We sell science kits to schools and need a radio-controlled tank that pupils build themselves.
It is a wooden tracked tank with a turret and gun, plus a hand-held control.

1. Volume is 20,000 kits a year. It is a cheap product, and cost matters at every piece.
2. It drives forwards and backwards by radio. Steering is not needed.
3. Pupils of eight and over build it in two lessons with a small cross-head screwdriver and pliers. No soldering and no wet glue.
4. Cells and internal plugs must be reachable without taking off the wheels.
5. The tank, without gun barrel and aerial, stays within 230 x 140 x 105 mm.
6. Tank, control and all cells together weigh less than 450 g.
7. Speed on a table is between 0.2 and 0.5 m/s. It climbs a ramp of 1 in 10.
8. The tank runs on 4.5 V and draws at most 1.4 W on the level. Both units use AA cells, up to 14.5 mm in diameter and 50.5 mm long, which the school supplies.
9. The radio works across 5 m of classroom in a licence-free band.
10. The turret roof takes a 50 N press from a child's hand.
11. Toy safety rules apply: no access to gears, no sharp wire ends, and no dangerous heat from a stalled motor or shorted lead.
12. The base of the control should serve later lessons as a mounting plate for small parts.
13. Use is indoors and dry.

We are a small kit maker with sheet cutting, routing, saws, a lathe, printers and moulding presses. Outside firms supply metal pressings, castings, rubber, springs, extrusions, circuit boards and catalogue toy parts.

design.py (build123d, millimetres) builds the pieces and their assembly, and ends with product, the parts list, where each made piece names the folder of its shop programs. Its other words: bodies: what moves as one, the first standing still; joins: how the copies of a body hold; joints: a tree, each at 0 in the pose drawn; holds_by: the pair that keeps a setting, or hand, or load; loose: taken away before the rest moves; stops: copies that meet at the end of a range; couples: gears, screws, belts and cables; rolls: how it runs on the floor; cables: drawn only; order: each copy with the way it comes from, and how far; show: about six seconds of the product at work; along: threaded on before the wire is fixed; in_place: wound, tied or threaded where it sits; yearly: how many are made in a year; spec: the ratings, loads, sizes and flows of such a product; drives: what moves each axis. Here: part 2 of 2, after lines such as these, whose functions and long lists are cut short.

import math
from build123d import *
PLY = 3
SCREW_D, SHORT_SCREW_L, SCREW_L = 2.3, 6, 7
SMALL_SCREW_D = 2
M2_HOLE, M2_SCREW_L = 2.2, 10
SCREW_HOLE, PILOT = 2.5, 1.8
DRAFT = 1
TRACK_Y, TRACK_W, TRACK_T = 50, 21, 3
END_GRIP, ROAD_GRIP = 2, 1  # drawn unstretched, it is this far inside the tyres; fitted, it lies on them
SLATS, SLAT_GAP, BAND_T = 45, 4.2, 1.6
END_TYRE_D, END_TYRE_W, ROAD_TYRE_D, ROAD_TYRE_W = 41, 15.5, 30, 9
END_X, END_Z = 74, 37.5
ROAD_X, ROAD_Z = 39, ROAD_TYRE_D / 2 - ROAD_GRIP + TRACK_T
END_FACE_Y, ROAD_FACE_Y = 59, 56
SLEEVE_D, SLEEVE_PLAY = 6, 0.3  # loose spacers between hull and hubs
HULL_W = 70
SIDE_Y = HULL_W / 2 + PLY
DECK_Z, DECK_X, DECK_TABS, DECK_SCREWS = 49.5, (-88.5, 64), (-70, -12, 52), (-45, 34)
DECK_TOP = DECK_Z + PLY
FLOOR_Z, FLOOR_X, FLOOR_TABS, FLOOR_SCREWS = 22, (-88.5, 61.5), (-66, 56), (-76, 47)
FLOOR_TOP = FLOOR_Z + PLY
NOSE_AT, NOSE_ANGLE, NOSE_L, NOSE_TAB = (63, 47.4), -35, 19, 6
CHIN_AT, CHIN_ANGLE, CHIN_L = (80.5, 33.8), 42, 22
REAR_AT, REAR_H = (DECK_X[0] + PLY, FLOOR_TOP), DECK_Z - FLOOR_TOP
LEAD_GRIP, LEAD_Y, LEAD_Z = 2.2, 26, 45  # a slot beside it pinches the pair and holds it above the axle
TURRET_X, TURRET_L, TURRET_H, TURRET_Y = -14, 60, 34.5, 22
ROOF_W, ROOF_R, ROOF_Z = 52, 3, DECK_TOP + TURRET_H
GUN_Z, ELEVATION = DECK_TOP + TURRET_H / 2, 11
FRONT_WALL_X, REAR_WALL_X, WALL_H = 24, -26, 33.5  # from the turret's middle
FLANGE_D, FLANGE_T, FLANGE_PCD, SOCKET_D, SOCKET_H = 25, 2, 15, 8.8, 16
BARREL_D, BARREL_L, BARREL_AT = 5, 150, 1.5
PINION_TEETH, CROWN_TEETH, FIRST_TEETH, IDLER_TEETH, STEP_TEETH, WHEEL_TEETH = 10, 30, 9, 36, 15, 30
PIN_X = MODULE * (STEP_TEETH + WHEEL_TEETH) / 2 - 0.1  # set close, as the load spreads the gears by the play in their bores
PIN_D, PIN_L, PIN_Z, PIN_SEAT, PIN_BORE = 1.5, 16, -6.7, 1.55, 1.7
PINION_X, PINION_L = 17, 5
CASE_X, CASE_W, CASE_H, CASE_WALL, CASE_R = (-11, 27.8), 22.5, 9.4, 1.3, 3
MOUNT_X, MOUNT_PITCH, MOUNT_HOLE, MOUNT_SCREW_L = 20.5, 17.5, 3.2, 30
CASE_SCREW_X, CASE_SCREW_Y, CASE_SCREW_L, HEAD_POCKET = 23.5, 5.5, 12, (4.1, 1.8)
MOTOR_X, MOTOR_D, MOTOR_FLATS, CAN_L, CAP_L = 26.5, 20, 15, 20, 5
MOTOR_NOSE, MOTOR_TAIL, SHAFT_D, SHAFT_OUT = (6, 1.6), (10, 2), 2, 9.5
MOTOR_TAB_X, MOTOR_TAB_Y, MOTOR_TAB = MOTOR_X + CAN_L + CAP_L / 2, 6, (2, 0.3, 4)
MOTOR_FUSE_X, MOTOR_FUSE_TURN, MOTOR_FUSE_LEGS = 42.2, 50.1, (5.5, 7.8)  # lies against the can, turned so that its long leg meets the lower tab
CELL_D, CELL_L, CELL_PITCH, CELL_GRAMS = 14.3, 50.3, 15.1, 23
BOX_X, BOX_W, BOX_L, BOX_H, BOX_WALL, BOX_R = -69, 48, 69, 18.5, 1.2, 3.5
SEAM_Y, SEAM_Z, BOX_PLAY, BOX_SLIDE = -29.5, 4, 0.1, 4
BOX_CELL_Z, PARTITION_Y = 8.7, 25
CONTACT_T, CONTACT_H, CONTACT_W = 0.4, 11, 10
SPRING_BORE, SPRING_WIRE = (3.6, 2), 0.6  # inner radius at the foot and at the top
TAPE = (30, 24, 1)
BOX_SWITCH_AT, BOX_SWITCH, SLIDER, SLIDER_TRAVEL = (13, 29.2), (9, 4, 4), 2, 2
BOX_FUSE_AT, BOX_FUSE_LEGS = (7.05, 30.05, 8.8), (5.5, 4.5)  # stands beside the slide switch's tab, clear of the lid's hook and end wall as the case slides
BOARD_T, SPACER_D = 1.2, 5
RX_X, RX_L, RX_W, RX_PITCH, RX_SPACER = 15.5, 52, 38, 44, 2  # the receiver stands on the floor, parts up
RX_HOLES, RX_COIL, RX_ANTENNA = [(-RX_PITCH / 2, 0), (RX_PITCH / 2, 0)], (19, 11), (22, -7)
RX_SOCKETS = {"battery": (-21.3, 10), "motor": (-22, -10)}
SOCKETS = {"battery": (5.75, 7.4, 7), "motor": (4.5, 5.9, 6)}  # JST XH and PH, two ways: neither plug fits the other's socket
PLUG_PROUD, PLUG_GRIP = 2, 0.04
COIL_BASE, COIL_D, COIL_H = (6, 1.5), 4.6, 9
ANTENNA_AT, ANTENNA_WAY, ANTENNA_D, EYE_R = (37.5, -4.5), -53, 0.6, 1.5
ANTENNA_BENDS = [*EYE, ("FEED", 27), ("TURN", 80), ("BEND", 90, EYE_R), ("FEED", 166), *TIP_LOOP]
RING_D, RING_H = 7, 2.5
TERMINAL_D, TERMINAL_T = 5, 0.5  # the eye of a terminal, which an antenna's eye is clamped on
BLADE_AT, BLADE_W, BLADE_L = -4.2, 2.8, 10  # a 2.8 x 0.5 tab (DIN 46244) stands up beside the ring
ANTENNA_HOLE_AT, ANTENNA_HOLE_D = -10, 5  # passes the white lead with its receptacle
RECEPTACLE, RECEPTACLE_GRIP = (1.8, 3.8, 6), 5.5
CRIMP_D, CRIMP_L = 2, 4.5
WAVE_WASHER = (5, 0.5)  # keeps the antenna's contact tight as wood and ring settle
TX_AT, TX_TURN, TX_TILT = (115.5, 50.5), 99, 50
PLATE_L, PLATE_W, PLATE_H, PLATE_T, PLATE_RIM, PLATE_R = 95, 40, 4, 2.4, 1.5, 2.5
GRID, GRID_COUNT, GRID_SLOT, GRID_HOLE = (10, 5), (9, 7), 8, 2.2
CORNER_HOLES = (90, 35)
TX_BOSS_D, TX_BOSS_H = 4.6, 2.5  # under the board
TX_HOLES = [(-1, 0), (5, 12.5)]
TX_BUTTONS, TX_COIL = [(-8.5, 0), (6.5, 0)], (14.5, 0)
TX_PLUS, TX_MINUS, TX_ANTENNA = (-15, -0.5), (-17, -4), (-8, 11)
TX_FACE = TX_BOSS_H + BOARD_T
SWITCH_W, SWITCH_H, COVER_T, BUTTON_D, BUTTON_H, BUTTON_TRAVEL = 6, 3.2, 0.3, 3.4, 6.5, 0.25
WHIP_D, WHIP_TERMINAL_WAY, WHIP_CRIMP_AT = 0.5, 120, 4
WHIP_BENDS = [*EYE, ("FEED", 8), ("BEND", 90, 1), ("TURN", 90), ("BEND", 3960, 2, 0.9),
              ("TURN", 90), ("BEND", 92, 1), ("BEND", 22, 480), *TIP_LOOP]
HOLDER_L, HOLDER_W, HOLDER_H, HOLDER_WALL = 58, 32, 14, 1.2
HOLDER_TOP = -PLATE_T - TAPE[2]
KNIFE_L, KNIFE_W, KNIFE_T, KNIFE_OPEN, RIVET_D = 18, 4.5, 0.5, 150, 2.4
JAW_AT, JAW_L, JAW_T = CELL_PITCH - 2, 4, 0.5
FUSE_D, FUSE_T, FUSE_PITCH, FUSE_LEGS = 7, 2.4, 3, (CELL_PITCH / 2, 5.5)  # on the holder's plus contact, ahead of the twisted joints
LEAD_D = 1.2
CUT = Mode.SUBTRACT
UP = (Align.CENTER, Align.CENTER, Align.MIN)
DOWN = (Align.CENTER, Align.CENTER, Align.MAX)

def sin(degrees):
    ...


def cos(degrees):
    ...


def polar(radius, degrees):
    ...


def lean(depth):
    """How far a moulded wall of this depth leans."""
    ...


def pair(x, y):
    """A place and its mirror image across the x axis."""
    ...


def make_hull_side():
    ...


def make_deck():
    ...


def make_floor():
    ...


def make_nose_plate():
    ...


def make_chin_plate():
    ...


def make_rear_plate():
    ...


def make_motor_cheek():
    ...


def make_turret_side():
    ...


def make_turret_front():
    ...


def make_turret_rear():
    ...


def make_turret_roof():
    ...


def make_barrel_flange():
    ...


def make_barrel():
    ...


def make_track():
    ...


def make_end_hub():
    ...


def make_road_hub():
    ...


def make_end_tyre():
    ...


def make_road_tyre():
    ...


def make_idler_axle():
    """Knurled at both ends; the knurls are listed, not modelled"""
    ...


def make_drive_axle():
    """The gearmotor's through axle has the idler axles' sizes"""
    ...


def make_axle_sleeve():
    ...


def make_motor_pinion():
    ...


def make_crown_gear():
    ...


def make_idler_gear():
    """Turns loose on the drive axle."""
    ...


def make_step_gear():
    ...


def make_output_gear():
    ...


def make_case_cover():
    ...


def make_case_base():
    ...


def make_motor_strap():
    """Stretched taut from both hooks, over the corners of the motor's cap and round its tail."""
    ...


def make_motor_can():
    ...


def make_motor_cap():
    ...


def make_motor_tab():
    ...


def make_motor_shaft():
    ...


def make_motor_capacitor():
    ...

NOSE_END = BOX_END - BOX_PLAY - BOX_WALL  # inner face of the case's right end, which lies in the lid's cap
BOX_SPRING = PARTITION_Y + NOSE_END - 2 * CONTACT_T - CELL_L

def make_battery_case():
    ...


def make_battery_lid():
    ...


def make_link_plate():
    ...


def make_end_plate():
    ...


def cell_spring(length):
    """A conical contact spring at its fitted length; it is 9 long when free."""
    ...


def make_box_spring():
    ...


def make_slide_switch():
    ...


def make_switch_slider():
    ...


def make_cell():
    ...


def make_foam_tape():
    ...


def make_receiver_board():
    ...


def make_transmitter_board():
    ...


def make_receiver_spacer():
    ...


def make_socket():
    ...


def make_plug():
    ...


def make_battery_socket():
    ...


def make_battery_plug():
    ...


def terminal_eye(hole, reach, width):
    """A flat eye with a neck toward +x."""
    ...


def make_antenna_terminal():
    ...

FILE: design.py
def make_antenna_plug():
    """The receptacle on the receiver's white lead; the origin is where the tab's tip lies in it."""
    with BuildPart() as plug:
        with Locations((0, 0, RECEPTACLE_GRIP)):
            Box(*RECEPTACLE, align=DOWN)
            Cylinder(CRIMP_D / 2 - 0.2, RECEPTACLE[2] + CRIMP_L, align=DOWN)
        Box(TERMINAL_T - PLUG_GRIP, BLADE_W, RECEPTACLE_GRIP, align=UP, mode=CUT)
    return plug.part


def make_whip_terminal():
    with BuildPart() as terminal:
        add(terminal_eye(SCREW_HOLE, WHIP_CRIMP_AT + CRIMP_L, CRIMP_D - 0.4))
        with BuildSketch(Plane.YZ.offset(WHIP_CRIMP_AT)), Locations((0, CRIMP_D / 2 + 0.1)):
            Circle(CRIMP_D / 2)
        extrude(amount=CRIMP_L)
    return terminal.part


def make_coil_former():
    with BuildPart() as former:
        Box(COIL_BASE[0], *COIL_BASE, align=UP)
        Cylinder(COIL_D / 2, COIL_H, align=UP)
        with Locations((0, 0, COIL_H)):
            Hole(COIL_D / 2 - 0.9, 2)  # the ferrite slug lies below
    return former.part


def make_coil_winding():
    with BuildPart() as winding:
        Cylinder(COIL_D / 2 + 0.3, 2, align=UP)
        Hole(COIL_D / 2)
    return winding.part


def make_push_switch():
    with BuildPart() as switch:
        Box(SWITCH_W, SWITCH_W, SWITCH_H, align=UP)
        with GridLocations(4.5, SWITCH_W + 0.3, 2, 2):  # legs
            Box(0.8, 0.3, 2, align=UP)
        with Locations((0, 0, SWITCH_H)):
            with GridLocations(4.2, 4.2, 2, 2):  # studs that hold the cover
                Cylinder(0.5, 2 * COVER_T, align=UP)
            Hole(BUTTON_D / 2 + 0.45, 0.6 + BUTTON_TRAVEL)
    return switch.part


def make_switch_cover():
    with BuildPart() as cover:
        with BuildSketch():
            Rectangle(SWITCH_W, SWITCH_W)
            Circle(BUTTON_D / 2 + 0.05, mode=CUT)
            with GridLocations(4.2, 4.2, 2, 2):
                Circle(0.5, mode=CUT)
        extrude(amount=COVER_T)
    return cover.part


def make_button():
    with BuildPart() as button:
        Cylinder(BUTTON_D / 2 + 0.4, 0.6, align=DOWN)
        Cone(BUTTON_D / 2, BUTTON_D / 2 - 0.15, BUTTON_H - SWITCH_H, align=UP)
    return button.part


EYE_START = (Vector(*polar(EYE_R, -20)), Vector(*polar(1, 70)), Vector(*polar(1, 160)))  # place, heading, bending side


def bent_wire(diameter, steps):
    """Wire that starts with an eye round the origin, leaves it along +x and follows the bender's steps."""
    point, heading, toward = EYE_START
    path = []
    for word, amount, *more in steps:
        if word == "FEED":
            path.append(Edge.make_line(point, point + heading * amount))
        elif word == "TURN":
            toward = toward.rotate(Axis((0, 0, 0), heading), amount)
            continue
        else:
            axis = Axis((0, 0, 0), heading.cross(toward))
            frame = Plane(point + toward * more[0], x_dir=-toward, z_dir=axis.direction)
            if len(more) == 1:
                path.append(Edge.make_circle(more[0], frame, 0, amount))
            else:
                path.append(frame * Edge.make_helix(more[1], more[1] * amount / 360, more[0]))
            heading, toward = heading.rotate(axis, amount), toward.rotate(axis, amount)
        point = path[-1] @ 1
    with BuildPart() as wire:
        with BuildSketch(Plane(EYE_START[0], z_dir=EYE_START[1])):
            Circle(diameter / 2)
        sweep(path=Wire(path))
    return wire.part


def make_tank_antenna():
    return bent_wire(ANTENNA_D, ANTENNA_BENDS)


def make_whip_antenna():
    return bent_wire(WHIP_D, WHIP_BENDS)


def make_antenna_ring():
    with BuildPart() as ring:
        Cylinder(RING_D / 2, RING_H, align=UP)
        fillet(ring.edges().sort_by(Axis.Z)[-1], 0.8)
        Hole(SCREW_HOLE / 2)
    return ring.part


def make_transmitter_plate():
    with BuildPart() as plate:
        with BuildSketch(Plane.XY.offset(-PLATE_H)):
            RectangleRounded(PLATE_L, PLATE_W, PLATE_R)
        extrude(amount=PLATE_H, taper=DRAFT)
        fillet(plate.faces().sort_by(Axis.Z)[-1].edges(), 0.5)
        with BuildSketch(Plane.XY.offset(-PLATE_H)):  # hollow back with a boss in each corner
            Rectangle(PLATE_L - 2 * PLATE_RIM, PLATE_W - 2 * PLATE_RIM)
        extrude(amount=PLATE_H - PLATE_T, taper=DRAFT, mode=CUT)
        with Locations((0, 0, -PLATE_H)), GridLocations(*CORNER_HOLES, 2, 2):
            Cone(2.1, 2.2, PLATE_H - PLATE_T, align=UP)
            Cone(PILOT / 2 + lean(PLATE_H), PILOT / 2, PLATE_H, align=UP, mode=CUT)
        with Locations(TX_HOLES):
            Cone(TX_BOSS_D / 2 + lean(TX_BOSS_H), TX_BOSS_D / 2, TX_BOSS_H, align=UP)
        with BuildSketch():
            with GridLocations(*GRID, *GRID_COUNT):
                SlotOverall(GRID_SLOT, GRID_HOLE)
            Rectangle(*GRID, mode=CUT)  # a boss takes the place of the middle slot
            with GridLocations(*GRID, GRID_COUNT[0] - 1, GRID_COUNT[1] - 1):
                Circle(PILOT / 2)
            with Locations(TX_HOLES[0]):
                Circle(PILOT / 2)
            with GridLocations(CORNER_HOLES[0] + 1, 0, 2, 1):
                Circle(0.5)
        extrude(amount=PLATE_H, both=True, mode=CUT)
    return plate.part


# ---- The transmitter's cell holder
HOLDER_END = HOLDER_L / 2 - HOLDER_WALL
HOLDER_CELL_Z = -HOLDER_WALL - CELL_D / 2
HOLDER_SPRING = 2 * HOLDER_END - 2 * CONTACT_T - CELL_L


def make_cell_holder():
    with BuildPart() as holder:
        Box(HOLDER_L, HOLDER_W, HOLDER_H, align=DOWN)
        with BuildSketch(Plane.YZ), Locations([(y, HOLDER_CELL_Z) for y in (-CELL_PITCH / 2, CELL_PITCH / 2)]):
            Circle(CELL_D / 2 + 0.15)
            Rectangle(CELL_D - 0.6, HOLDER_H, align=(Align.CENTER, Align.MAX))  # the lips snap over the cell
        extrude(amount=HOLDER_END, both=True, mode=CUT)
        with Locations((0, 0, -HOLDER_WALL)), GridLocations(2 * HOLDER_END - 12, 0, 2, 1):
            Box(12, HOLDER_W - 2 * HOLDER_WALL, HOLDER_H, align=DOWN, mode=CUT)
        with BuildSketch(Plane.YZ.offset(HOLDER_END)), Locations([(y, HOLDER_CELL_Z) for y in (-CELL_PITCH / 2, CELL_PITCH / 2)]):
            Circle(RIVET_D / 2)  # for the leads' contacts
        extrude(amount=HOLDER_WALL, mode=CUT)
        with BuildSketch(Plane.YZ.offset(-HOLDER_END)), Locations((CELL_PITCH / 2, HOLDER_CELL_Z)):
            Circle(RIVET_D / 2)  # for the knife's rivet and jaw
            with Locations((-JAW_AT, (KNIFE_W + JAW_T) / 2)):
                Rectangle(JAW_L, JAW_T)
        extrude(amount=-HOLDER_WALL, mode=CUT)
    return holder.part


def make_holder_spring():
    return cell_spring(HOLDER_SPRING + CONTACT_T)


def contact_flange():
    """The face that a cell's pole meets, or that a spring's first coil is wound round."""
    foot, top = SPRING_BORE
    with BuildPart() as flange:
        Cone(foot, foot - (foot - top) * CONTACT_T / (HOLDER_SPRING + CONTACT_T), CONTACT_T, align=UP)
    return flange.part


def eyelet(reach):
    """A contact that is riveted through the holder's wall, its head `reach` off the outside."""
    with BuildPart() as contact:
        add(contact_flange())
        Cylinder(RIVET_D / 2, HOLDER_WALL + reach, align=DOWN)
        with Locations((0, 0, -HOLDER_WALL - reach)):
            Cone(KNIFE_W / 2 - 0.5, KNIFE_W / 2, 0.6, align=DOWN)
    return contact.part


def make_holder_contact():
    return eyelet(0)


def make_knife_rivet():
    return eyelet(KNIFE_T)


def make_knife():
    with BuildPart() as knife:
        with BuildSketch():
            with Locations(((KNIFE_L - KNIFE_W / 2) / 2, 0)):
                SlotCenterToCenter(KNIFE_L - KNIFE_W / 2, KNIFE_W)
            Circle(RIVET_D / 2 + 0.03, mode=CUT)
        extrude(amount=KNIFE_T)
    return knife.part


def make_knife_jaw():
    """The knife closes under it; its tang reaches through the wall to a cell."""
    with BuildPart() as jaw:
        with Locations((0, 0, KNIFE_T)):
            Box(JAW_L, KNIFE_W + 2 * JAW_T, JAW_T, align=UP)
            with Locations((0, (KNIFE_W + JAW_T) / 2)):
                Box(JAW_L, JAW_T, KNIFE_T + HOLDER_WALL, align=DOWN)
        with Locations(Location((CELL_PITCH - JAW_AT, 0, -HOLDER_WALL), (180, 0, 0))):
            add(contact_flange())
    return jaw.part


def leaded_fuse(pitch, legs):
    """A leaded disc; its first leg leaves from the middle, the second `pitch` beside it."""
    with BuildPart() as fuse:
        Cylinder(FUSE_D / 2, FUSE_T, align=UP)
        fillet(fuse.edges().filter_by(GeomType.CIRCLE), 0.5)
        for x, length in zip((0, pitch), legs):
            with BuildSketch(Plane.XZ), Locations((x, 0.85)):
                Circle(0.25)
            extrude(amount=-length)
    return fuse.part


def make_holder_fuse():
    """Lies between the holder's contacts: its long leg is soldered to the plus contact, and the red lead to its short one."""
    return leaded_fuse(FUSE_PITCH, FUSE_LEGS)


def make_box_fuse():
    """Its outer leg is soldered along the slide switch's tab, and the black lead to its middle one."""
    return leaded_fuse(FUSE_PITCH, BOX_FUSE_LEGS)


def make_motor_fuse():
    """Its long leg is soldered to the motor's lower tab, and the black lead to its short one."""
    return leaded_fuse(-FUSE_PITCH, MOTOR_FUSE_LEGS)


# ================================================================ Fasteners
def pan_screw(d, length, head_d, head_h, point):
    with BuildPart() as screw:
        with BuildSketch(Plane.XZ):
            with BuildLine():
                Polyline((0.3 * head_d, head_h), (0, head_h), (0, -length), (point[0] / 2, -length), (d / 2, point[1] - length), (d / 2, 0), (head_d / 2, 0), (head_d / 2, 0.45 * head_h))
                RadiusArc((head_d / 2, 0.45 * head_h), (0.3 * head_d, head_h), -0.8 * head_h)
            make_face()
        revolve(axis=Axis.Z)
        with Locations((0, 0, head_h)), PolarLocations(0, 2, 0, 180):  # cross recess
            Box(0.55 * head_d, 0.12 * head_d, 0.6 * head_h, align=DOWN, mode=CUT)
    return screw.part


def tapping_screw(d, length):
    return pan_screw(d, length, 1.9 * d, 0.83 * d, (0.2 * d, 0.8 * d))


def make_screw():
    return tapping_screw(SCREW_D, SCREW_L)


def make_transmitter_screw():
    return tapping_screw(SCREW_D, SHORT_SCREW_L)


def make_case_screw():
    return tapping_screw(SMALL_SCREW_D, CASE_SCREW_L)


def make_mount_screw():
    return pan_screw(3, MOUNT_SCREW_L, 5.6, 2.4, (2.3, 0.36))


def make_m2_screw():
    return pan_screw(2, M2_SCREW_L, 4, 1.6, (1.5, 0.24))


def make_wave_washer():
    with BuildPart() as washer:
        Cylinder(WAVE_WASHER[0] / 2, WAVE_WASHER[1], align=UP)
        Hole(M2_HOLE / 2)
    return washer.part


def lock_nut(d, flats, body_h, height):
    with BuildPart() as nut:
        with BuildSketch():
            RegularPolygon(flats / 2, 6, major_radius=False)
        extrude(amount=body_h)
        with Locations((0, 0, body_h)):
            Cone(0.475 * flats, 0.4 * flats, height - body_h, align=UP)
        Hole(d / 2)
    return nut.part


def make_mount_nut():
    return lock_nut(3, 5.5, 2.4, 4)


def make_m2_nut():
    return lock_nut(2, 4, 1.6, 2.2)


def make_gear_pin():
    with BuildPart() as pin:
        Cylinder(PIN_D / 2, PIN_L, align=UP)
        chamfer(pin.edges().filter_by(GeomType.CIRCLE), 0.15)
    return pin.part


# ================================================================ Places
def across(x, y, z, way):
    """On an axis across the tank, with z toward the right side (way -1) or the left (way 1)."""
    return Location((x, y, z), (-90 * way, 0, 0))


def slanted(at, angle):
    """A panel between the hull's sides that rises by `angle` toward the front."""
    return Location((at[0], 0, at[1]), (0, -angle, 0))


SIDES = (-1, 1)
FLIP = Rot(180, 0, 0)
END_AXLES, ROAD_AXLES = [(-END_X, END_Z), (END_X, END_Z)], [(-ROAD_X, ROAD_Z), (ROAD_X, ROAD_Z)]
GEARBOX = across(-END_X, 0, END_Z, -1)
GUN = slanted((TURRET_X + FRONT_WALL_X, GUN_Z), ELEVATION - 90) * Pos(0, 0, PLY / 2)  # the turret front's outer face
BOX = Pos(BOX_X, 0, DECK_TOP + TAPE[2])
RX = Pos(RX_X, 0, FLOOR_TOP + RX_SPACER)
ANTENNA = Pos(*ANTENNA_AT, DECK_TOP)
TX_Z = HOLDER_W / 2 * sin(TX_TILT) + (HOLDER_H - HOLDER_TOP) * cos(TX_TILT)
TX = Pos(*TX_AT, TX_Z) * Rot(0, 0, TX_TURN) * Rot(TX_TILT, 0, 0)
WHIP = TX * Pos(*TX_HOLES[1], TX_FACE)
HOLDER = TX * Pos(0, 0, HOLDER_TOP)
FUSE = HOLDER * Location(Plane((HOLDER_L / 2, 0, HOLDER_CELL_Z), x_dir=(0, 0, -1), z_dir=(1, 0, 0)))
BOX_FUSE = BOX * Location(Plane(BOX_FUSE_AT, x_dir=(1, 0, 0), z_dir=(0, -1, 0)))
MOTOR_FUSE = GEARBOX * Pos(MOTOR_FUSE_X, 0) * Rot(MOTOR_FUSE_TURN, 0, 0) * Pos(0, 0, MOTOR_D / 2) * Rot(0, 0, -90)
KNIFE = HOLDER * Location(Plane((-HOLDER_L / 2, CELL_PITCH / 2, HOLDER_CELL_Z), x_dir=(0, -1, 0), z_dir=(-1, 0, 0)))


def in_box(x, far, lift=0):
    """On a cell's axis at the left (far) or right end of the battery box, with z toward the cell."""
    return BOX * across(x * CELL_PITCH, PARTITION_Y if far else -NOSE_END, BOX_CELL_Z, -1 if far else 1) * Pos(0, 0, lift)


def in_holder(y, way, lift=0):
    """On a cell's axis at one end of the transmitter's holder, with z toward the cell."""
    return HOLDER * Location(Plane((way * HOLDER_END, y * CELL_PITCH, HOLDER_CELL_Z), x_dir=(0, 1, 0), z_dir=(-way, 0, 0))) * Pos(0, 0, lift)


BOX_CELLS, HOLDER_CELLS = [(-1, True), (0, False), (1, True)], [(-0.5, 1), (0.5, -1)]  # each cell's minus end

if __name__ == "__main__":
    hull_side, turret_side, cheek, track = make_hull_side(), make_turret_side(), make_motor_cheek(), make_track()
    end_hub, end_tyre, road_hub, road_tyre = make_end_hub(), make_end_tyre(), make_road_hub(), make_road_tyre()
    idler_axle, sleeve, screw, cell = make_idler_axle(), make_axle_sleeve(), make_screw(), make_cell()
    m2_screw, m2_nut = make_m2_screw(), make_m2_nut()
    end_wheels = [across(x, way * END_FACE_Y, z, way) for x, z in END_AXLES for way in SIDES]
    road_wheels = [across(x, way * ROAD_FACE_Y, z, way) for x, z in ROAD_AXLES for way in SIDES]
    coils = [RX * Pos(*RX_COIL, BOARD_T), TX * Pos(*TX_COIL, TX_FACE)]
    assembly = Compound(children=[
        *[across(0, y, 0, -1) * hull_side for y in (-HULL_W / 2, SIDE_Y)],  # Hull side
        Pos(0, 0, DECK_Z) * make_deck(),  # Deck-1
        Pos(0, 0, FLOOR_Z) * make_floor(),  # Floor-1
        slanted(NOSE_AT, NOSE_ANGLE) * make_nose_plate(),  # Nose plate-1
        slanted(CHIN_AT, CHIN_ANGLE) * make_chin_plate(),  # Chin plate-1
        slanted(REAR_AT, 90) * make_rear_plate(),  # Rear plate-1
        *[across(x, way * SIDE_Y, z + PLY / 2, way) * screw for way in SIDES for z, xs in ((DECK_Z, DECK_SCREWS), (FLOOR_Z, FLOOR_SCREWS)) for x in xs],  # Hull screw
        *[across(TURRET_X, way * TURRET_Y + PLY / 2, GUN_Z, -1) * turret_side for way in SIDES],  # Turret side
        GUN * Pos(0, 0, -PLY) * make_turret_front(),  # Turret front-1
        slanted((TURRET_X + REAR_WALL_X + PLY / 2, GUN_Z), 90) * make_turret_rear(),  # Turret rear-1
        Pos(TURRET_X, 0, ROOF_Z) * make_turret_roof(),  # Turret roof-1
        *[Pos(TURRET_X, way * TURRET_Y, z) * turn * screw for z, turn in ((ROOF_Z + PLY, Rot()), (DECK_Z, FLIP)) for way in SIDES],  # Turret screw
        GUN * make_barrel_flange(),  # Barrel flange-1
        *[GUN * Pos(way * FLANGE_PCD / 2, 0, FLANGE_T) * screw for way in SIDES],  # Flange screw
        GUN * Pos(0, 0, BARREL_AT) * make_barrel(),  # Barrel-1
        GEARBOX * make_drive_axle(),  # Drive axle-1
        *[across(x, 0, z, -1) * idler_axle for x, z in END_AXLES[1:] + ROAD_AXLES],  # Idler axle
        *[across(x, way * (SIDE_Y + SLEEVE_PLAY), z, way) * sleeve for x, z in END_AXLES + ROAD_AXLES for way in SIDES],  # Axle sleeve
        *[place * end_hub for place in end_wheels],  # End hub
        *[place * end_tyre for place in end_wheels],  # End tyre
        *[place * road_hub for place in road_wheels],  # Road hub
        *[place * road_tyre for place in road_wheels],  # Road tyre
        *[across(0, way * TRACK_Y, 0, -1) * track for way in SIDES],  # Track
        GEARBOX * make_case_base(),  # Case base-1
        GEARBOX * make_case_cover(),  # Case cover-1
        GEARBOX * Pos(PIN_X, 0, PIN_Z) * make_gear_pin(),  # Gear pin-1
        GEARBOX * Pos(PIN_X, 0) * make_crown_gear(),  # Crown gear-1
        GEARBOX * make_idler_gear(),  # Idler gear-1
        GEARBOX * Pos(PIN_X, 0) * make_step_gear(),  # Step gear-1
        GEARBOX * make_output_gear(),  # Output gear-1
        *[GEARBOX * Pos(*at, CASE_H - HEAD_POCKET[1]) * make_case_screw() for at in pair(CASE_SCREW_X, CASE_SCREW_Y)],  # Case screw
        GEARBOX * Pos(MOTOR_X, 0) * make_motor_can(),  # Motor-1
        GEARBOX * Pos(MOTOR_X + CAN_L, 0) * make_motor_cap(),  # Motor cap-1
        *[GEARBOX * Pos(*at, MOTOR_FLATS / 2) * make_motor_tab() for at in pair(MOTOR_TAB_X, MOTOR_TAB_Y)],  # Motor tab
        GEARBOX * Pos(MOTOR_X - SHAFT_OUT, 0) * Rot(0, 90, 0) * make_motor_shaft(),  # Motor shaft-1
        GEARBOX * Pos(PINION_X, 0) * Rot(0, 90, 0) * make_motor_pinion(),  # Motor pinion-1
        GEARBOX * Pos(MOTOR_TAB_X, 0, MOTOR_FLATS / 2 + MOTOR_TAB[2] - 0.5) * make_motor_capacitor(),  # Motor capacitor-1
        MOTOR_FUSE * make_motor_fuse(),  # Motor fuse-1
        GEARBOX * make_motor_strap(),  # Motor strap-1
        *[GEARBOX * Pos(0, 0, z) * cheek for z in (CASE_H, -CASE_H - PLY)],  # Motor cheek
        *[GEARBOX * Pos(*at, CASE_H + PLY) * make_mount_screw() for at in pair(MOUNT_X, MOUNT_PITCH / 2)],  # Mount screw
        *[GEARBOX * Pos(*at, -CASE_H - PLY) * FLIP * make_mount_nut() for at in pair(MOUNT_X, MOUNT_PITCH / 2)],  # Mount nut
        *[place * make_foam_tape() for place in (Pos(BOX_X, 0, DECK_TOP), HOLDER)],  # Foam tape
        BOX * make_battery_lid(),  # Battery lid-1
        BOX * make_battery_case(),  # Battery case-1
        *[place * make_link_plate() for place in (in_box(-0.5, True), in_box(0.5, False))],  # Box link plate
        *[place * make_end_plate() for place in (in_box(-1, False), in_box(1, True))],  # Box end plate
        *[in_box(*end, CONTACT_T) * make_box_spring() for end in BOX_CELLS],  # Box spring
        BOX * Pos(*BOX_SWITCH_AT, BOX_H - BOX_WALL) * make_slide_switch(),  # Slide switch-1
        BOX_FUSE * make_box_fuse(),  # Box fuse-1
        BOX * Pos(BOX_SWITCH_AT[0] - SLIDER_TRAVEL / 2, BOX_SWITCH_AT[1], BOX_H - BOX_WALL) * make_switch_slider(),  # Switch slider-1
        *[place * cell for place in [in_box(*end, CONTACT_T + BOX_SPRING) for end in BOX_CELLS] + [in_holder(*end, CONTACT_T + HOLDER_SPRING) for end in HOLDER_CELLS]],  # Cell
        RX * make_receiver_board(),  # Receiver board-1
        *[RX * Pos(*at, -RX_SPACER) * make_receiver_spacer() for at in RX_HOLES],  # Receiver spacer
        *[RX * Pos(*at, -RX_SPACER - PLY) * FLIP * m2_screw for at in RX_HOLES],  # Receiver screw
        *[RX * Pos(*at, BOARD_T) * m2_nut for at in RX_HOLES],  # Receiver nut
        RX * Pos(*RX_SOCKETS["motor"], BOARD_T) * make_socket(),  # Socket-1
        RX * Pos(*RX_SOCKETS["motor"], BOARD_T) * make_plug(),  # Plug-1
        RX * Pos(*RX_SOCKETS["battery"], BOARD_T) * make_battery_socket(),  # Battery socket-1
        RX * Pos(*RX_SOCKETS["battery"], BOARD_T) * make_battery_plug(),  # Battery plug-1
        *[place * make_coil_former() for place in coils],  # Tuning coil
        *[place * Pos(0, 0, COIL_H / 2) * make_coil_winding() for place in coils],  # Coil winding
        ANTENNA * Pos(0, 0, TERMINAL_T) * FLIP * make_antenna_terminal(),  # Antenna terminal-1
        ANTENNA * Location((0, 0, TERMINAL_T + ANTENNA_D / 2), ANTENNA_WAY) * make_tank_antenna(),  # Tank antenna-1
        ANTENNA * Pos(0, 0, TERMINAL_T + ANTENNA_D) * make_antenna_ring(),  # Antenna ring-1
        ANTENNA * Pos(0, 0, TERMINAL_T + ANTENNA_D + RING_H) * m2_screw,  # Antenna screw-1
        ANTENNA * Pos(0, 0, -PLY) * FLIP * make_wave_washer(),  # Antenna washer-1
        ANTENNA * Pos(0, 0, -PLY - WAVE_WASHER[1]) * FLIP * m2_nut,  # Antenna nut-1
        ANTENNA * Pos(BLADE_AT, 0, TERMINAL_T + BLADE_L) * FLIP * make_antenna_plug(),  # Antenna plug-1
        TX * make_transmitter_plate(),  # Transmitter plate-1
        TX * Pos(0, 0, TX_BOSS_H) * make_transmitter_board(),  # Transmitter board-1
        *[TX * Pos(*at, TX_FACE + lift) * make_transmitter_screw() for at, lift in zip(TX_HOLES, (0, TERMINAL_T + WHIP_D))],  # Transmitter screw
        WHIP * Rot(0, 0, WHIP_TERMINAL_WAY) * make_whip_terminal(),  # Whip terminal-1
        WHIP * Location((0, 0, TERMINAL_T + WHIP_D / 2), 90) * make_whip_antenna(),  # Whip antenna-1
        *[TX * Pos(*at, TX_FACE) * make_push_switch() for at in TX_BUTTONS],  # Push switch
        *[TX * Pos(*at, TX_FACE + SWITCH_H) * make_switch_cover() for at in TX_BUTTONS],  # Switch cover
        *[TX * Pos(*at, TX_FACE + SWITCH_H) * make_button() for at in TX_BUTTONS],  # Button
        HOLDER * make_cell_holder(),  # Cell holder-1
        *[in_holder(y, 1) * make_holder_contact() for y in (-0.5, 0.5)],  # Holder contact
        *[in_holder(*end) * make_holder_spring() for end in HOLDER_CELLS],  # Holder spring
        FUSE * make_holder_fuse(),  # Holder fuse-1
        in_holder(0.5, -1) * make_knife_rivet(),  # Knife rivet-1
        KNIFE * Pos(JAW_AT, 0) * make_knife_jaw(),  # Knife jaw-1
        KNIFE * Rot(0, 0, -KNIFE_OPEN) * make_knife(),  # Knife-1
    ])


# ================================================================ Product
def spot(place, x=0, y=0, z=0):
    return list((place * Pos(x, y, z)).position)


def way_of(place, x=0, y=0, z=1):
    return list((place * Pos(x, y, z)).position - place.position)


def copies(name, *numbers):
    return [f"{name}-{n}" for n in numbers]


def made(name, material, finish, **more):
    return {name: {"folder": name.lower().replace(" ", "_"), "material": material, "finish": finish, **more}}


def unit(bought, material, finish, grams):
    return {"bought": bought, "material": material, "finish": finish, "grams": grams}


def lead(colour, *runs, d=LEAD_D, on="hull"):
    """A wire through runs of points, each run in the frame of its place."""
    return {"d": d, "finish": colour, "through": [[on, spot(place, *p)] for place, points in runs for p in points]}


def plug_pin(socket, side):
    """The last run of a lead, from behind and bending down into one way of a receiver plug."""
    (x, y), top = RX_SOCKETS[socket], BOARD_T + SOCKETS[socket][2] + PLUG_PROUD
    return RX, [(x - 4.5, y + side, top + 6), (x - 0.5, y + side, top + 3), (x, y + side, top)]


def put(names, way, travel=30):
    return {"put": names if isinstance(names, list) else [names], "from": way, "travel": travel}


def hinge(name, at, axis=(0, 1, 0), on="hull"):
    return {"name": name, "type": "hinge", "on": on, "moves": name, "at": list(at), "axis": list(axis)}


WORLD = Location()
ABOVE, BELOW, RIGHT, LEFT, AHEAD, BEHIND = [0, 0, 1], [0, 0, -1], [0, -1, 0], [0, 1, 0], [1, 0, 0], [-1, 0, 0]
TX_FRONT, TX_BACK, MUZZLE = way_of(TX), way_of(TX, z=-1), way_of(GUN)
PANELS = ["Hull side", "Deck", "Floor", "Nose plate", "Chin plate", "Rear plate", "Motor cheek", "Turret side", "Turret front", "Turret rear", "Turret roof"]
GEARS = {"Motor pinion": 0.1, "Crown gear": 0.5, "Idler gear": 1, "Step gear": 0.6, "Output gear": 0.7}  # grams
GEARMOTOR = "TT gearmotor 48:1 with a knurled 2 x 108 through axle of spring steel; 130 brushed DC motor 4.5 V, 8900 rpm and 0.1 A free, 1 A stalled"
BATTERY_BOX = "clear slide-lid battery box for 3 AA cells, with contact springs and slide switch 1 A"
CELL_HOLDER = "ABS holder for 2 AA cells, 58 x 32 x 14, with contact springs and knife switch"
PUSH_SWITCH = "tactile switch 6 x 6 x 6.5, 50 mA"
COIL = "slug-tuned coil 1 uH on a 5 mm former"
GEARMOTOR_PARTS = [*[f"{name}-1" for name in ("Case base", "Case cover", "Gear pin", *GEARS, "Drive axle", "Motor", "Motor cap", "Motor shaft", "Motor strap")],
                   *copies("Case screw", 1, 2), *copies("Motor tab", 1, 2)]
BOX_PARTS = ["Battery case-1", *copies("Box link plate", 1, 2), *copies("Box end plate", 1, 2), *copies("Box spring", 1, 2, 3), "Slide switch-1", "Switch slider-1"]
HOLDER_PARTS = ["Cell holder-1", *copies("Holder contact", 1, 2), *copies("Holder spring", 1, 2), "Knife rivet-1", "Knife jaw-1"]
TRANSMITTER = ["Transmitter plate-1", "Transmitter board-1", "Whip antenna-1", "Whip terminal-1", "Tuning coil-2", "Coil winding-2", "Foam tape-2", "Cell-4", "Cell-5",
               *HOLDER_PARTS, "Holder fuse-1", *[f"{name}-{n}" for name in ("Transmitter screw", "Push switch", "Switch cover") for n in (1, 2)]]
AXLES = {"rear axle": ("Drive axle-1", "End", 1, END_AXLES[0]), "front axle": ("Idler axle-1", "End", 3, END_AXLES[1]),
         "rear road axle": ("Idler axle-2", "Road", 1, ROAD_AXLES[0]), "front road axle": ("Idler axle-3", "Road", 3, ROAD_AXLES[1])}
bodies, wheel_joins, wheel_steps = {"hull": []}, [], []
for k, (name, (axle, kind, first, _)) in enumerate(AXLES.items()):
    bodies[name] = [axle]
    for n, way in enumerate((RIGHT, LEFT)):
        sleeve_copy, hub, tyre = f"Axle sleeve-{2 * k + n + 1}", f"{kind} hub-{first + n}", f"{kind} tyre-{first + n}"
        bodies[name] += [sleeve_copy, hub, tyre]
        wheel_joins += [[hub, axle, "press"], [tyre, hub, "snap"]]
        wheel_steps += [put(sleeve_copy, way), {"group": f"wheel {hub}", "steps": [{"put": [hub]}, put(tyre, [0, -way[1], 0])]}, put(f"@wheel {hub}", way)]
bodies["rear axle"].append("Output gear-1")
bodies |= {"step gear": ["Step gear-1"], "idler gear": ["Idler gear-1"], "crown gear": ["Crown gear-1"], "motor": ["Motor shaft-1", "Motor pinion-1"],
           "transmitter": TRANSMITTER, "forward button": ["Button-1"], "reverse button": ["Button-2"], "power switch": ["Switch slider-1"], "knife switch": ["Knife-1"]}
SLACK = [(-96, 36, 59), (-101, 31, 49), (-102, 26, 40), (-97, 24, 39), (-93, 25.5, 44)]  # behind the hull; lets the battery case be lifted and turned over
BATTERY_RUN = [*SLACK, (DECK_X[0], LEAD_Y, LEAD_Z), (REAR_AT[0], LEAD_Y, LEAD_Z), (-END_X, LEAD_Y, LEAD_Z), (-45, 23, LEAD_Z), (-20, 12, LEAD_Z)]
SWITCH_X, SWITCH_Y = BOX_SWITCH_AT
RUN_TURNS = 2
ROAD_RATIO = (END_TYRE_D - 2 * END_GRIP + BAND_T) / (ROAD_TYRE_D - 2 * ROAD_GRIP + BAND_T)
RUN = round(RUN_TURNS * ROAD_RATIO * math.pi * ROAD_TYRE_D)

product = {
    "name": "Radio-controlled plywood tank kit",
    "yearly": 20000,
    "pieces": {
        **{k: v for name in PANELS for k, v in made(name, "plywood", "plywood").items()},
        **made("Barrel flange", "ABS", "#dcbc10 plastic"),
        **made("Barrel", "maple", "maple"),
        **made("Track", "rubber NR", "black rubber"),
        # The hubs are black, with a hot-stamped silver face
        **made("End hub", "PP", "#f0f1f3 plastic", inside="black plastic"),
        **made("Road hub", "PP", "#f0f1f3 plastic", inside="black plastic"),
        **made("End tyre", "rubber NR", "black rubber"),
        **made("Road tyre", "rubber NR", "black rubber"),
        **made("Idler axle", "spring steel", "zinc steel"),
        **made("Axle sleeve", "HDPE", "#e07820 plastic"),
        **made("Tank antenna", "stainless spring steel 301", "stainless steel"),
        **made("Whip antenna", "spring steel", "blackened steel"),
        **made("Antenna ring", "ABS", "#8fd040 plastic"),
        **made("Transmitter plate", "ABS", "#2ea2dc plastic"),
        **made("Receiver board", "FR4", "#8a4a1c plastic"),
        **made("Transmitter board", "FR4", "#8a4a1c plastic"),
        **{name: {"bought": f"TAPPING {SCREW_D}x{SCREW_L}"} for name in ("Hull screw", "Turret screw", "Flange screw")},
        "Receiver screw": {"bought": f"ISO7045 M2x{M2_SCREW_L}"},
        "Transmitter screw": {"bought": f"TAPPING {SCREW_D}x{SHORT_SCREW_L}"},
        "Antenna screw": {"bought": f"ISO7045 M2x{M2_SCREW_L}", "finish": "blackened steel"},
        "Mount screw": {"bought": f"ISO7045 M3x{MOUNT_SCREW_L}"},
        "Mount nut": {"bought": "ISO10511 M3"},
        **{name: {"bought": "ISO10511 M2"} for name in ("Antenna nut", "Receiver nut")},
        "Antenna washer": {"bought": "DIN137 M2"},
        "Cell": {"bought": "CELL AA", "finish": "#e6e6e8 paint", "grams": CELL_GRAMS},  # fitted by the buyer
        "Motor": unit(GEARMOTOR, "steel", "zinc steel", 14),
        "Motor cap": unit(GEARMOTOR, "PA6", "white plastic", 1.5),
        "Motor tab": unit(GEARMOTOR, "brass", "brass", 0.02),
        "Motor shaft": unit(GEARMOTOR, "steel", "steel", 0.9),  # its knurl under the pinion is not drawn
        "Motor strap": unit(GEARMOTOR, "TPE", "clear", 0.6),
        "Case base": unit(GEARMOTOR, "ABS", "#f2c410 plastic", 3.7),
        "Case cover": unit(GEARMOTOR, "ABS", "#f2c410 plastic", 3.4),
        "Case screw": unit(GEARMOTOR, "steel", "zinc steel", 0.4),
        "Gear pin": unit(GEARMOTOR, "steel", "steel", 0.2),
        "Drive axle": unit(GEARMOTOR, "spring steel", "zinc steel", 2.7),
        **{name: unit(GEARMOTOR, "acetal (POM)", "white plastic", grams) for name, grams in GEARS.items()},
        "Motor capacitor": unit("ceramic disc capacitor 100 nF 50 V", "ceramic", "#d0782a paint", 0.15),
        "Foam tape": unit("double-sided foam tape 30 x 24 x 1", "foam", "white plastic", 0.15),
        "Battery case": unit(BATTERY_BOX, "PS", "clear", 9.1),
        "Battery lid": unit("clear sliding lid of the 3 AA box", "PS", "clear", 5.9),
        "Box link plate": unit(BATTERY_BOX, "steel", "nickel", 0.8),
        "Box end plate": unit(BATTERY_BOX, "steel", "nickel", 0.3),
        "Box spring": unit(BATTERY_BOX, "spring steel", "nickel", 0.2),
        "Slide switch": unit(BATTERY_BOX, "steel", "zinc steel", 0.4),
        "Switch slider": unit(BATTERY_BOX, "PA6", "black plastic", 0.05),
        "Receiver spacer": unit(f"nylon spacer {SPACER_D} x {SCREW_HOLE} x {RX_SPACER}", "PA6", "white plastic", 0.05),

        "Socket": unit("JST PH socket B2B-PH-K, 2 A", "PA6", "white plastic", 0.15),
        "Plug": unit("JST PH plug PHR-2, 2 A", "PA6", "white plastic", 0.1),
        "Battery socket": unit("JST XH socket B2B-XH-A, 3 A", "PA6", "white plastic", 0.25),
        "Battery plug": unit("JST XH plug XHP-2, 3 A", "PA6", "white plastic", 0.15),
        "Antenna terminal": unit("angled tab terminal 2.8 x 0.5 with M2 eye", "brass", "tin", 0.2),
        "Antenna plug": unit("crimp receptacle for a 2.8 x 0.5 tab", "brass", "tin", 0.2),
        "Whip terminal": unit("crimp ring terminal, 2.5 hole", "brass", "tin", 0.15),
        "Holder fuse": unit("leaded resettable PTC fuse 0.1 A", "epoxy", "#d8b020 paint", 0.2),
        "Box fuse": unit("leaded resettable PTC fuse 0.75 A", "epoxy", "#d8b020 paint", 0.3),
        "Motor fuse": unit("leaded resettable PTC fuse 0.35 A", "epoxy", "#d8b020 paint", 0.2),
        "Tuning coil": unit(COIL, "PP", "#a89070 plastic", 0.3),
        "Coil winding": unit(COIL, "copper", "copper", 0.08),
        "Push switch": unit(PUSH_SWITCH, "PA6", "black plastic", 0.18),
        "Switch cover": unit(PUSH_SWITCH, "steel", "nickel", 0.05),
        "Button": unit(PUSH_SWITCH, "PA6", "black plastic", 0.04),
        "Cell holder": unit(CELL_HOLDER, "ABS", "black plastic", 6.5),
        "Holder contact": unit(CELL_HOLDER, "brass", "brass", 0.2),
        "Holder spring": unit(CELL_HOLDER, "spring steel", "nickel", 0.2),
        "Knife rivet": unit(CELL_HOLDER, "brass", "brass", 0.2),
        "Knife jaw": unit(CELL_HOLDER, "brass", "brass", 0.2),
        "Knife": unit(CELL_HOLDER, "steel", "nickel", 0.3),
    },
    "bodies": bodies,
    "joins": [
        *wheel_joins,
        ["Output gear-1", "Drive axle-1", "press"], ["Motor pinion-1", "Motor shaft-1", "press"],
        ["Motor strap-1", "Case base-1", "snap"], ["Motor strap-1", "Case cover-1", "snap"],
        ["Motor capacitor-1", "Motor tab-1", "solder"], ["Motor capacitor-1", "Motor tab-2", "solder"],
        ["Motor fuse-1", "Motor tab-2", "solder"], ["Box fuse-1", "Slide switch-1", "solder"],
        ["Barrel-1", "Barrel flange-1", "press"],
        ["Foam tape-1", "Deck-1", "glue"], ["Foam tape-1", "Battery lid-1", "glue"], ["Battery case-1", "Battery lid-1", "snap"],
        ["Foam tape-2", "Transmitter plate-1", "glue"], ["Foam tape-2", "Cell holder-1", "glue"],  # both tapes are self-adhesive
        *[[name, "Cell holder-1", "snap"] for name in copies("Cell", 4, 5)],
        *[[name, "Receiver board-1", "solder"] for name in ("Socket-1", "Battery socket-1", "Tuning coil-1")],
        ["Holder fuse-1", "Holder contact-2", "solder"],
        *[[name, "Transmitter board-1", "solder"] for name in ("Push switch-1", "Push switch-2", "Tuning coil-2")],
        # The plugs have friction locks that pull off by hand
        ["Plug-1", "Socket-1", "press"], ["Battery plug-1", "Battery socket-1", "press"], ["Antenna plug-1", "Antenna terminal-1", "press"],
    ],
    "joints": [
        *[hinge(name, (x, 0, z)) for name, (*_, (x, z)) in AXLES.items()],
        hinge("step gear", spot(GEARBOX, PIN_X)), hinge("idler gear", spot(GEARBOX)), hinge("crown gear", spot(GEARBOX, PIN_X)),
        hinge("motor", spot(GEARBOX, MOTOR_X), AHEAD),
        {"name": "transmitter", "type": "slide", "on": "hull", "moves": "transmitter", "at": spot(TX), "axis": AHEAD, "range": [0, RUN], "loose": True},
        *[{"name": name, "type": "slide", "on": "transmitter", "moves": name, "at": spot(TX, *at, TX_FACE), "axis": TX_BACK, "range": [0, BUTTON_TRAVEL]}
          for name, at in zip(("forward button", "reverse button"), TX_BUTTONS)],
        {"name": "power switch", "type": "slide", "on": "hull", "moves": "power switch", "at": spot(BOX, *BOX_SWITCH_AT, BOX_H), "axis": AHEAD,
         "range": [0, SLIDER_TRAVEL], "holds_by": ["Switch slider-1", "Slide switch-1"]},
        {**hinge("knife switch", spot(KNIFE), way_of(KNIFE), "transmitter"), "range": [0, KNIFE_OPEN], "holds_by": ["Knife-1", "Knife rivet-1"]},
    ],
    "stops": [{"joint": "knife switch", "at": KNIFE_OPEN, "between": ["Knife-1", "Knife jaw-1"]}],
    "couples": [
        {"follows": "step gear", "drive": "rear axle", "ratio": -WHEEL_TEETH / STEP_TEETH, "between": ["Step gear-1", "Output gear-1"]},
        {"follows": "idler gear", "drive": "step gear", "ratio": -WHEEL_TEETH / STEP_TEETH, "between": ["Idler gear-1", "Step gear-1"]},
        {"follows": "crown gear", "drive": "idler gear", "ratio": -IDLER_TEETH / FIRST_TEETH, "between": ["Crown gear-1", "Idler gear-1"]},
        {"follows": "motor", "drive": "crown gear", "ratio": -CROWN_TEETH / PINION_TEETH, "between": ["Motor pinion-1", "Crown gear-1"]},
        # Both tracks turn all three idler axles; each axle is listed under one of them
        {"follows": "front axle", "drive": "rear axle", "between": ["End tyre-4", "End tyre-2"], "belt": "Track-2"},
        *[{"follows": f"{end} road axle", "drive": f"{end} axle", "between": [f"Road tyre-{n}", f"End tyre-{n}"], "belt": "Track-1"}
          for end, n in (("rear", 1), ("front", 3))],
    ],
    # The motor gives 4.2 mN m an ampere, the gears 48 x 0.67. On the level 0.25 A turns the axle at 140 rpm, or 0.3 m/s;
    # 0.33 A gives the rated torque, and the 0.7 A that cells, fuse and bridge pass to a stalled motor give the peak.
    "drives": [{"joint": "rear axle", "by": ["Motor-1", "Motor shaft-1"], "rated": 0.03, "peak": 0.08, "speed": 840, "brake": False}],
    "rolls": {"along": AHEAD, "wheels": [[f"{end} road axle", f"Road tyre-{n}"] for n, end in enumerate(("rear", "rear", "front", "front"), 1)], "driven_by": "rear road axle"},
    # Tank rail: 4.5 V from three AA cells, 0.3 A running and 0.7 A stalled. Plus goes by the red lead to the receiver's XH socket
    #   J1; minus goes through the slide switch, which stops everything, a 0.75 A resettable fuse in the box, and by the black lead to J1. Wire is 26 AWG (2 A).
    # Motor: the receiver's BCX51/BCX56 bridge (1 A, 1.5 A peak), the PH socket J2, the motor pair
    #   and a second resettable fuse, which holds 0.35 A and lies against the motor's can to trip at a stall. Way 1 of J2 is plus for forward, and takes the red lead to the motor's plus tab:
    #   the motor then turns clockwise, seen from its pinion. There is no brake, encoder or sensor.
    # Radio rail: 4.5 V through 100 ohms, 2 mA, for the 27 MHz stage and the RX-2B decoder. The white lead runs from J3 to the
    #   receptacle on the antenna's terminal, up through a hole in the deck that lets the receptacle pass.
    # Transmitter rail: 3 V from two AA cells, 16 mA, through the knife switch, a 0.1 A resettable fuse on the holder, and then the
    #   twisted red and black leads. The white lead runs from J2 to the ring terminal under the whip's eye.
    "cables": [
        lead("red plastic", (BOX, [(-19.6, -NOSE_END + CONTACT_T, 13), (-20.9, -27, 14.8), (-20.9, -10, 15.4), (-20.9, 10, 15.4), (-20.9, 24, 15.2), (-19.8, 34, 14.5), (-21, 38, 12)]),
             (WORLD, [(x, y, z + LEAD_D / 2.4) for x, y, z in BATTERY_RUN]), plug_pin("battery", -1.25)),
        lead("black plastic", (BOX, [(19.6, PARTITION_Y, 5), (19.8, 27.5, 6), (18.5, 29, 9), (SWITCH_X + 2.7, SWITCH_Y, 11.5)])),
        lead("black plastic", (BOX_FUSE, [(0, BOX_FUSE_LEGS[0], 1)]), (BOX, [(5, 29.1, 15.2), (0, 28.8, 15), (-13, 28.5, 14.5), (-17.2, 30.5, 14.5), (-18.2, 34, 14.5), (-20, 37.8, 10.5)]),
             (WORLD, [(x, y, z - LEAD_D / 2.4) for x, y, z in BATTERY_RUN]), plug_pin("battery", 1.25)),
        lead("red plastic", (GEARBOX, [(MOTOR_TAB_X + 1, MOTOR_TAB_Y, 10.5)]), (WORLD, [(-18, -11, 43.5)]), plug_pin("motor", -1)),
        lead("black plastic", (MOTOR_FUSE, [(0, MOTOR_FUSE_LEGS[0], 1)]), (WORLD, [(-22.5, -9.2, 30), (-19.5, -10, 33), (-16, -9, 39.5)]), plug_pin("motor", 1)),
        lead("white plastic", (RX, [(*RX_ANTENNA, BOARD_T), (23, -9, 7), (30, -14, 10), (37, -20, 8), (32, -26, 5), (21, -22, 5), (16, -12, 5.5)]),
             (ANTENNA, [(ANTENNA_HOLE_AT, 0, -7), (ANTENNA_HOLE_AT, 0, 1), (ANTENNA_HOLE_AT + 0.3, -0.6, 12), (-7.2, -1, 18.6), (BLADE_AT - 0.3, -0.4, 18),
                        (BLADE_AT, 0, TERMINAL_T + BLADE_L + RECEPTACLE[2] + CRIMP_L - RECEPTACLE_GRIP)]), d=1),
        lead("white plastic", (TX, [(*TX_ANTENNA, TX_FACE), (-10.5, 15, 7), (-14.5, 23, 8.5), (-13.5, 31, 8.5), (-6.5, 31, 7)]),
             (WHIP * Rot(0, 0, WHIP_TERMINAL_WAY), [(WHIP_CRIMP_AT + CRIMP_L + reach, 0, CRIMP_D / 2) for reach in (4, 0)]), d=1.4, on="transmitter"),
        lead("red plastic", (TX, [(*TX_PLUS, TX_FACE), (-12, -3.5, 7.5), (-6, -7.5, 8), (4, -13.5, 8), (18.5, -17.8, 8), (30.5, -18, 8), (40, -19, 8)]), d=1.4, on="transmitter"),
        lead("black plastic", (TX, [(*TX_MINUS, TX_FACE), (-13, -6.5, 6), (-4, -10.3, 6), (9, -17, 6.5), (26, -22.8, 7), (40, -25.5, 7)]), d=1.4, on="transmitter"),
        lead("red plastic", (TX, [(40, -19, 8), (37.5, -21.5, 5.5), (39.5, -24, 0), (41, -24, -4), (39, -14, -10), (37, 0, -13.5)]), (FUSE, [(FUSE_PITCH + 0.5, 6, 4.5), (FUSE_PITCH, FUSE_LEGS[1], 1)]), d=1.4, on="transmitter"),
        lead("black plastic", (TX, [(40, -25.5, 7), (37.5, -26.8, 4.5), (38, -27, 0), (38, -22, -7), (35.5, -13, -11), (32.5, -8.8, -10.6), (HOLDER_L / 2 + 0.6, -CELL_PITCH / 2, HOLDER_TOP + HOLDER_CELL_Z)]), d=1.4, on="transmitter"),
        # Plastic caps, pushed over the twisted joints
        *[lead("white plastic", (TX, [(x - 0.5, y, z), (x + 2, y + 0.4, z), (x + 5.5, y, z)]), d=3, on="transmitter") for x, y, z in ((40, -19, 8), (40, -25.5, 7))],
    ],
    "order": [
        {"group": "receiver", "steps": [
            {"put": ["Receiver board-1"]}, put(["Socket-1", "Battery socket-1"], ABOVE), put(["Tuning coil-1", "Coil winding-1"], ABOVE)]},
        {"put": GEARMOTOR_PARTS}, put(["Motor capacitor-1", "Motor fuse-1"], RIGHT),
        put("Motor cheek-1", RIGHT), put(copies("Mount screw", 1, 2), RIGHT, 40), put("Motor cheek-2", LEFT), put(copies("Mount nut", 1, 2), LEFT),
        put("Floor-1", BELOW), put("Rear plate-1", BEHIND),
        # The receiver's screws stand in the open floor as studs that locate spacers and board.
        put(copies("Receiver screw", 1, 2), BELOW), put(copies("Receiver spacer", 1, 2), ABOVE), put("@receiver", ABOVE),
        put(copies("Receiver nut", 1, 2), ABOVE), put(["Plug-1", "Battery plug-1"], ABOVE),
        {"group": "turret", "steps": [
            {"put": ["Turret front-1"]}, put("Barrel flange-1", MUZZLE), put(copies("Flange screw", 1, 2), MUZZLE),
            put("Turret side-2", LEFT), put("Turret rear-1", RIGHT), put("Turret side-1", RIGHT),
            put("Turret roof-1", ABOVE), put(copies("Turret screw", 1, 2), ABOVE)]},
        {"group": "deck", "steps": [
            {"put": ["Deck-1"]}, put("@turret", ABOVE), put(copies("Turret screw", 3, 4), BELOW),
            put("Antenna terminal-1", ABOVE), put("Tank antenna-1", ABOVE), put("Antenna ring-1", ABOVE), put("Antenna screw-1", ABOVE),
            put("Antenna washer-1", BELOW), put("Antenna nut-1", BELOW),
            put("Foam tape-1", ABOVE), put("Battery lid-1", ABOVE)]},
        put("Hull side-2", LEFT), put("Chin plate-1", RIGHT), put("Nose plate-1", RIGHT), put("@deck", RIGHT), put("Antenna plug-1", ABOVE),
        put(copies("Hull screw", 5, 6, 7, 8), LEFT), put("Hull side-1", RIGHT), put(copies("Hull screw", 1, 2, 3, 4), RIGHT),
        put(copies("Idler axle", 1, 2, 3), RIGHT, 110), *wheel_steps,
        {"put": ["Track-1"], "in_place": "wound"}, {"put": ["Track-2"], "in_place": "wound"},  # stretched over the wheels as closed loops
        put("Barrel-1", MUZZLE),
        {"group": "battery", "steps": [{"put": BOX_PARTS}, put("Box fuse-1", BELOW), put(copies("Cell", 1, 2, 3), BELOW)]}, {"put": ["@battery"], "path": [[0, BOX_SLIDE, 0], [0, 0, 30]]},
        {"group": "transmitter board", "steps": [
            {"put": ["Transmitter board-1"]}, *[put([f"Push switch-{n}", f"Switch cover-{n}", f"Button-{n}"], TX_FRONT) for n in (1, 2)],
            put(["Tuning coil-2", "Coil winding-2"], TX_FRONT)]},
        {"group": "transmitter", "steps": [
            {"put": ["Transmitter plate-1"]}, put("@transmitter board", TX_FRONT), put("Whip terminal-1", TX_FRONT), put("Whip antenna-1", TX_FRONT),
            put(copies("Transmitter screw", 1, 2), TX_FRONT), put("Foam tape-2", TX_BACK), put([*HOLDER_PARTS, "Knife-1"], TX_BACK),
            put("Holder fuse-1", way_of(FUSE)), put(copies("Cell", 4, 5), TX_BACK)]},
        put("@transmitter", AHEAD, 80),
    ],
    "show": [
        {"move": {"power switch": SLIDER_TRAVEL, "knife switch": KNIFE_OPEN}, "seconds": 0.8},
        {"move": {"reverse button": BUTTON_TRAVEL}, "seconds": 0.2},
        {"move": {"rear axle": -360 * RUN_TURNS, "transmitter": RUN}, "seconds": 2.2, "steady": True},
        {"move": {"reverse button": 0, "forward button": BUTTON_TRAVEL}, "seconds": 0.4},
        {"move": {"rear axle": 0, "transmitter": 0}, "seconds": 2.2, "steady": True},
        {"move": {"forward button": 0}, "seconds": 0.2},
    ],
    "spec": {"grams": 216 + 20 + 5 * CELL_GRAMS, "volts": 4.5, "watts": 1.4, "loads": [{"on": "Turret roof-1", "newtons": 50, "way": BELOW}]},
}
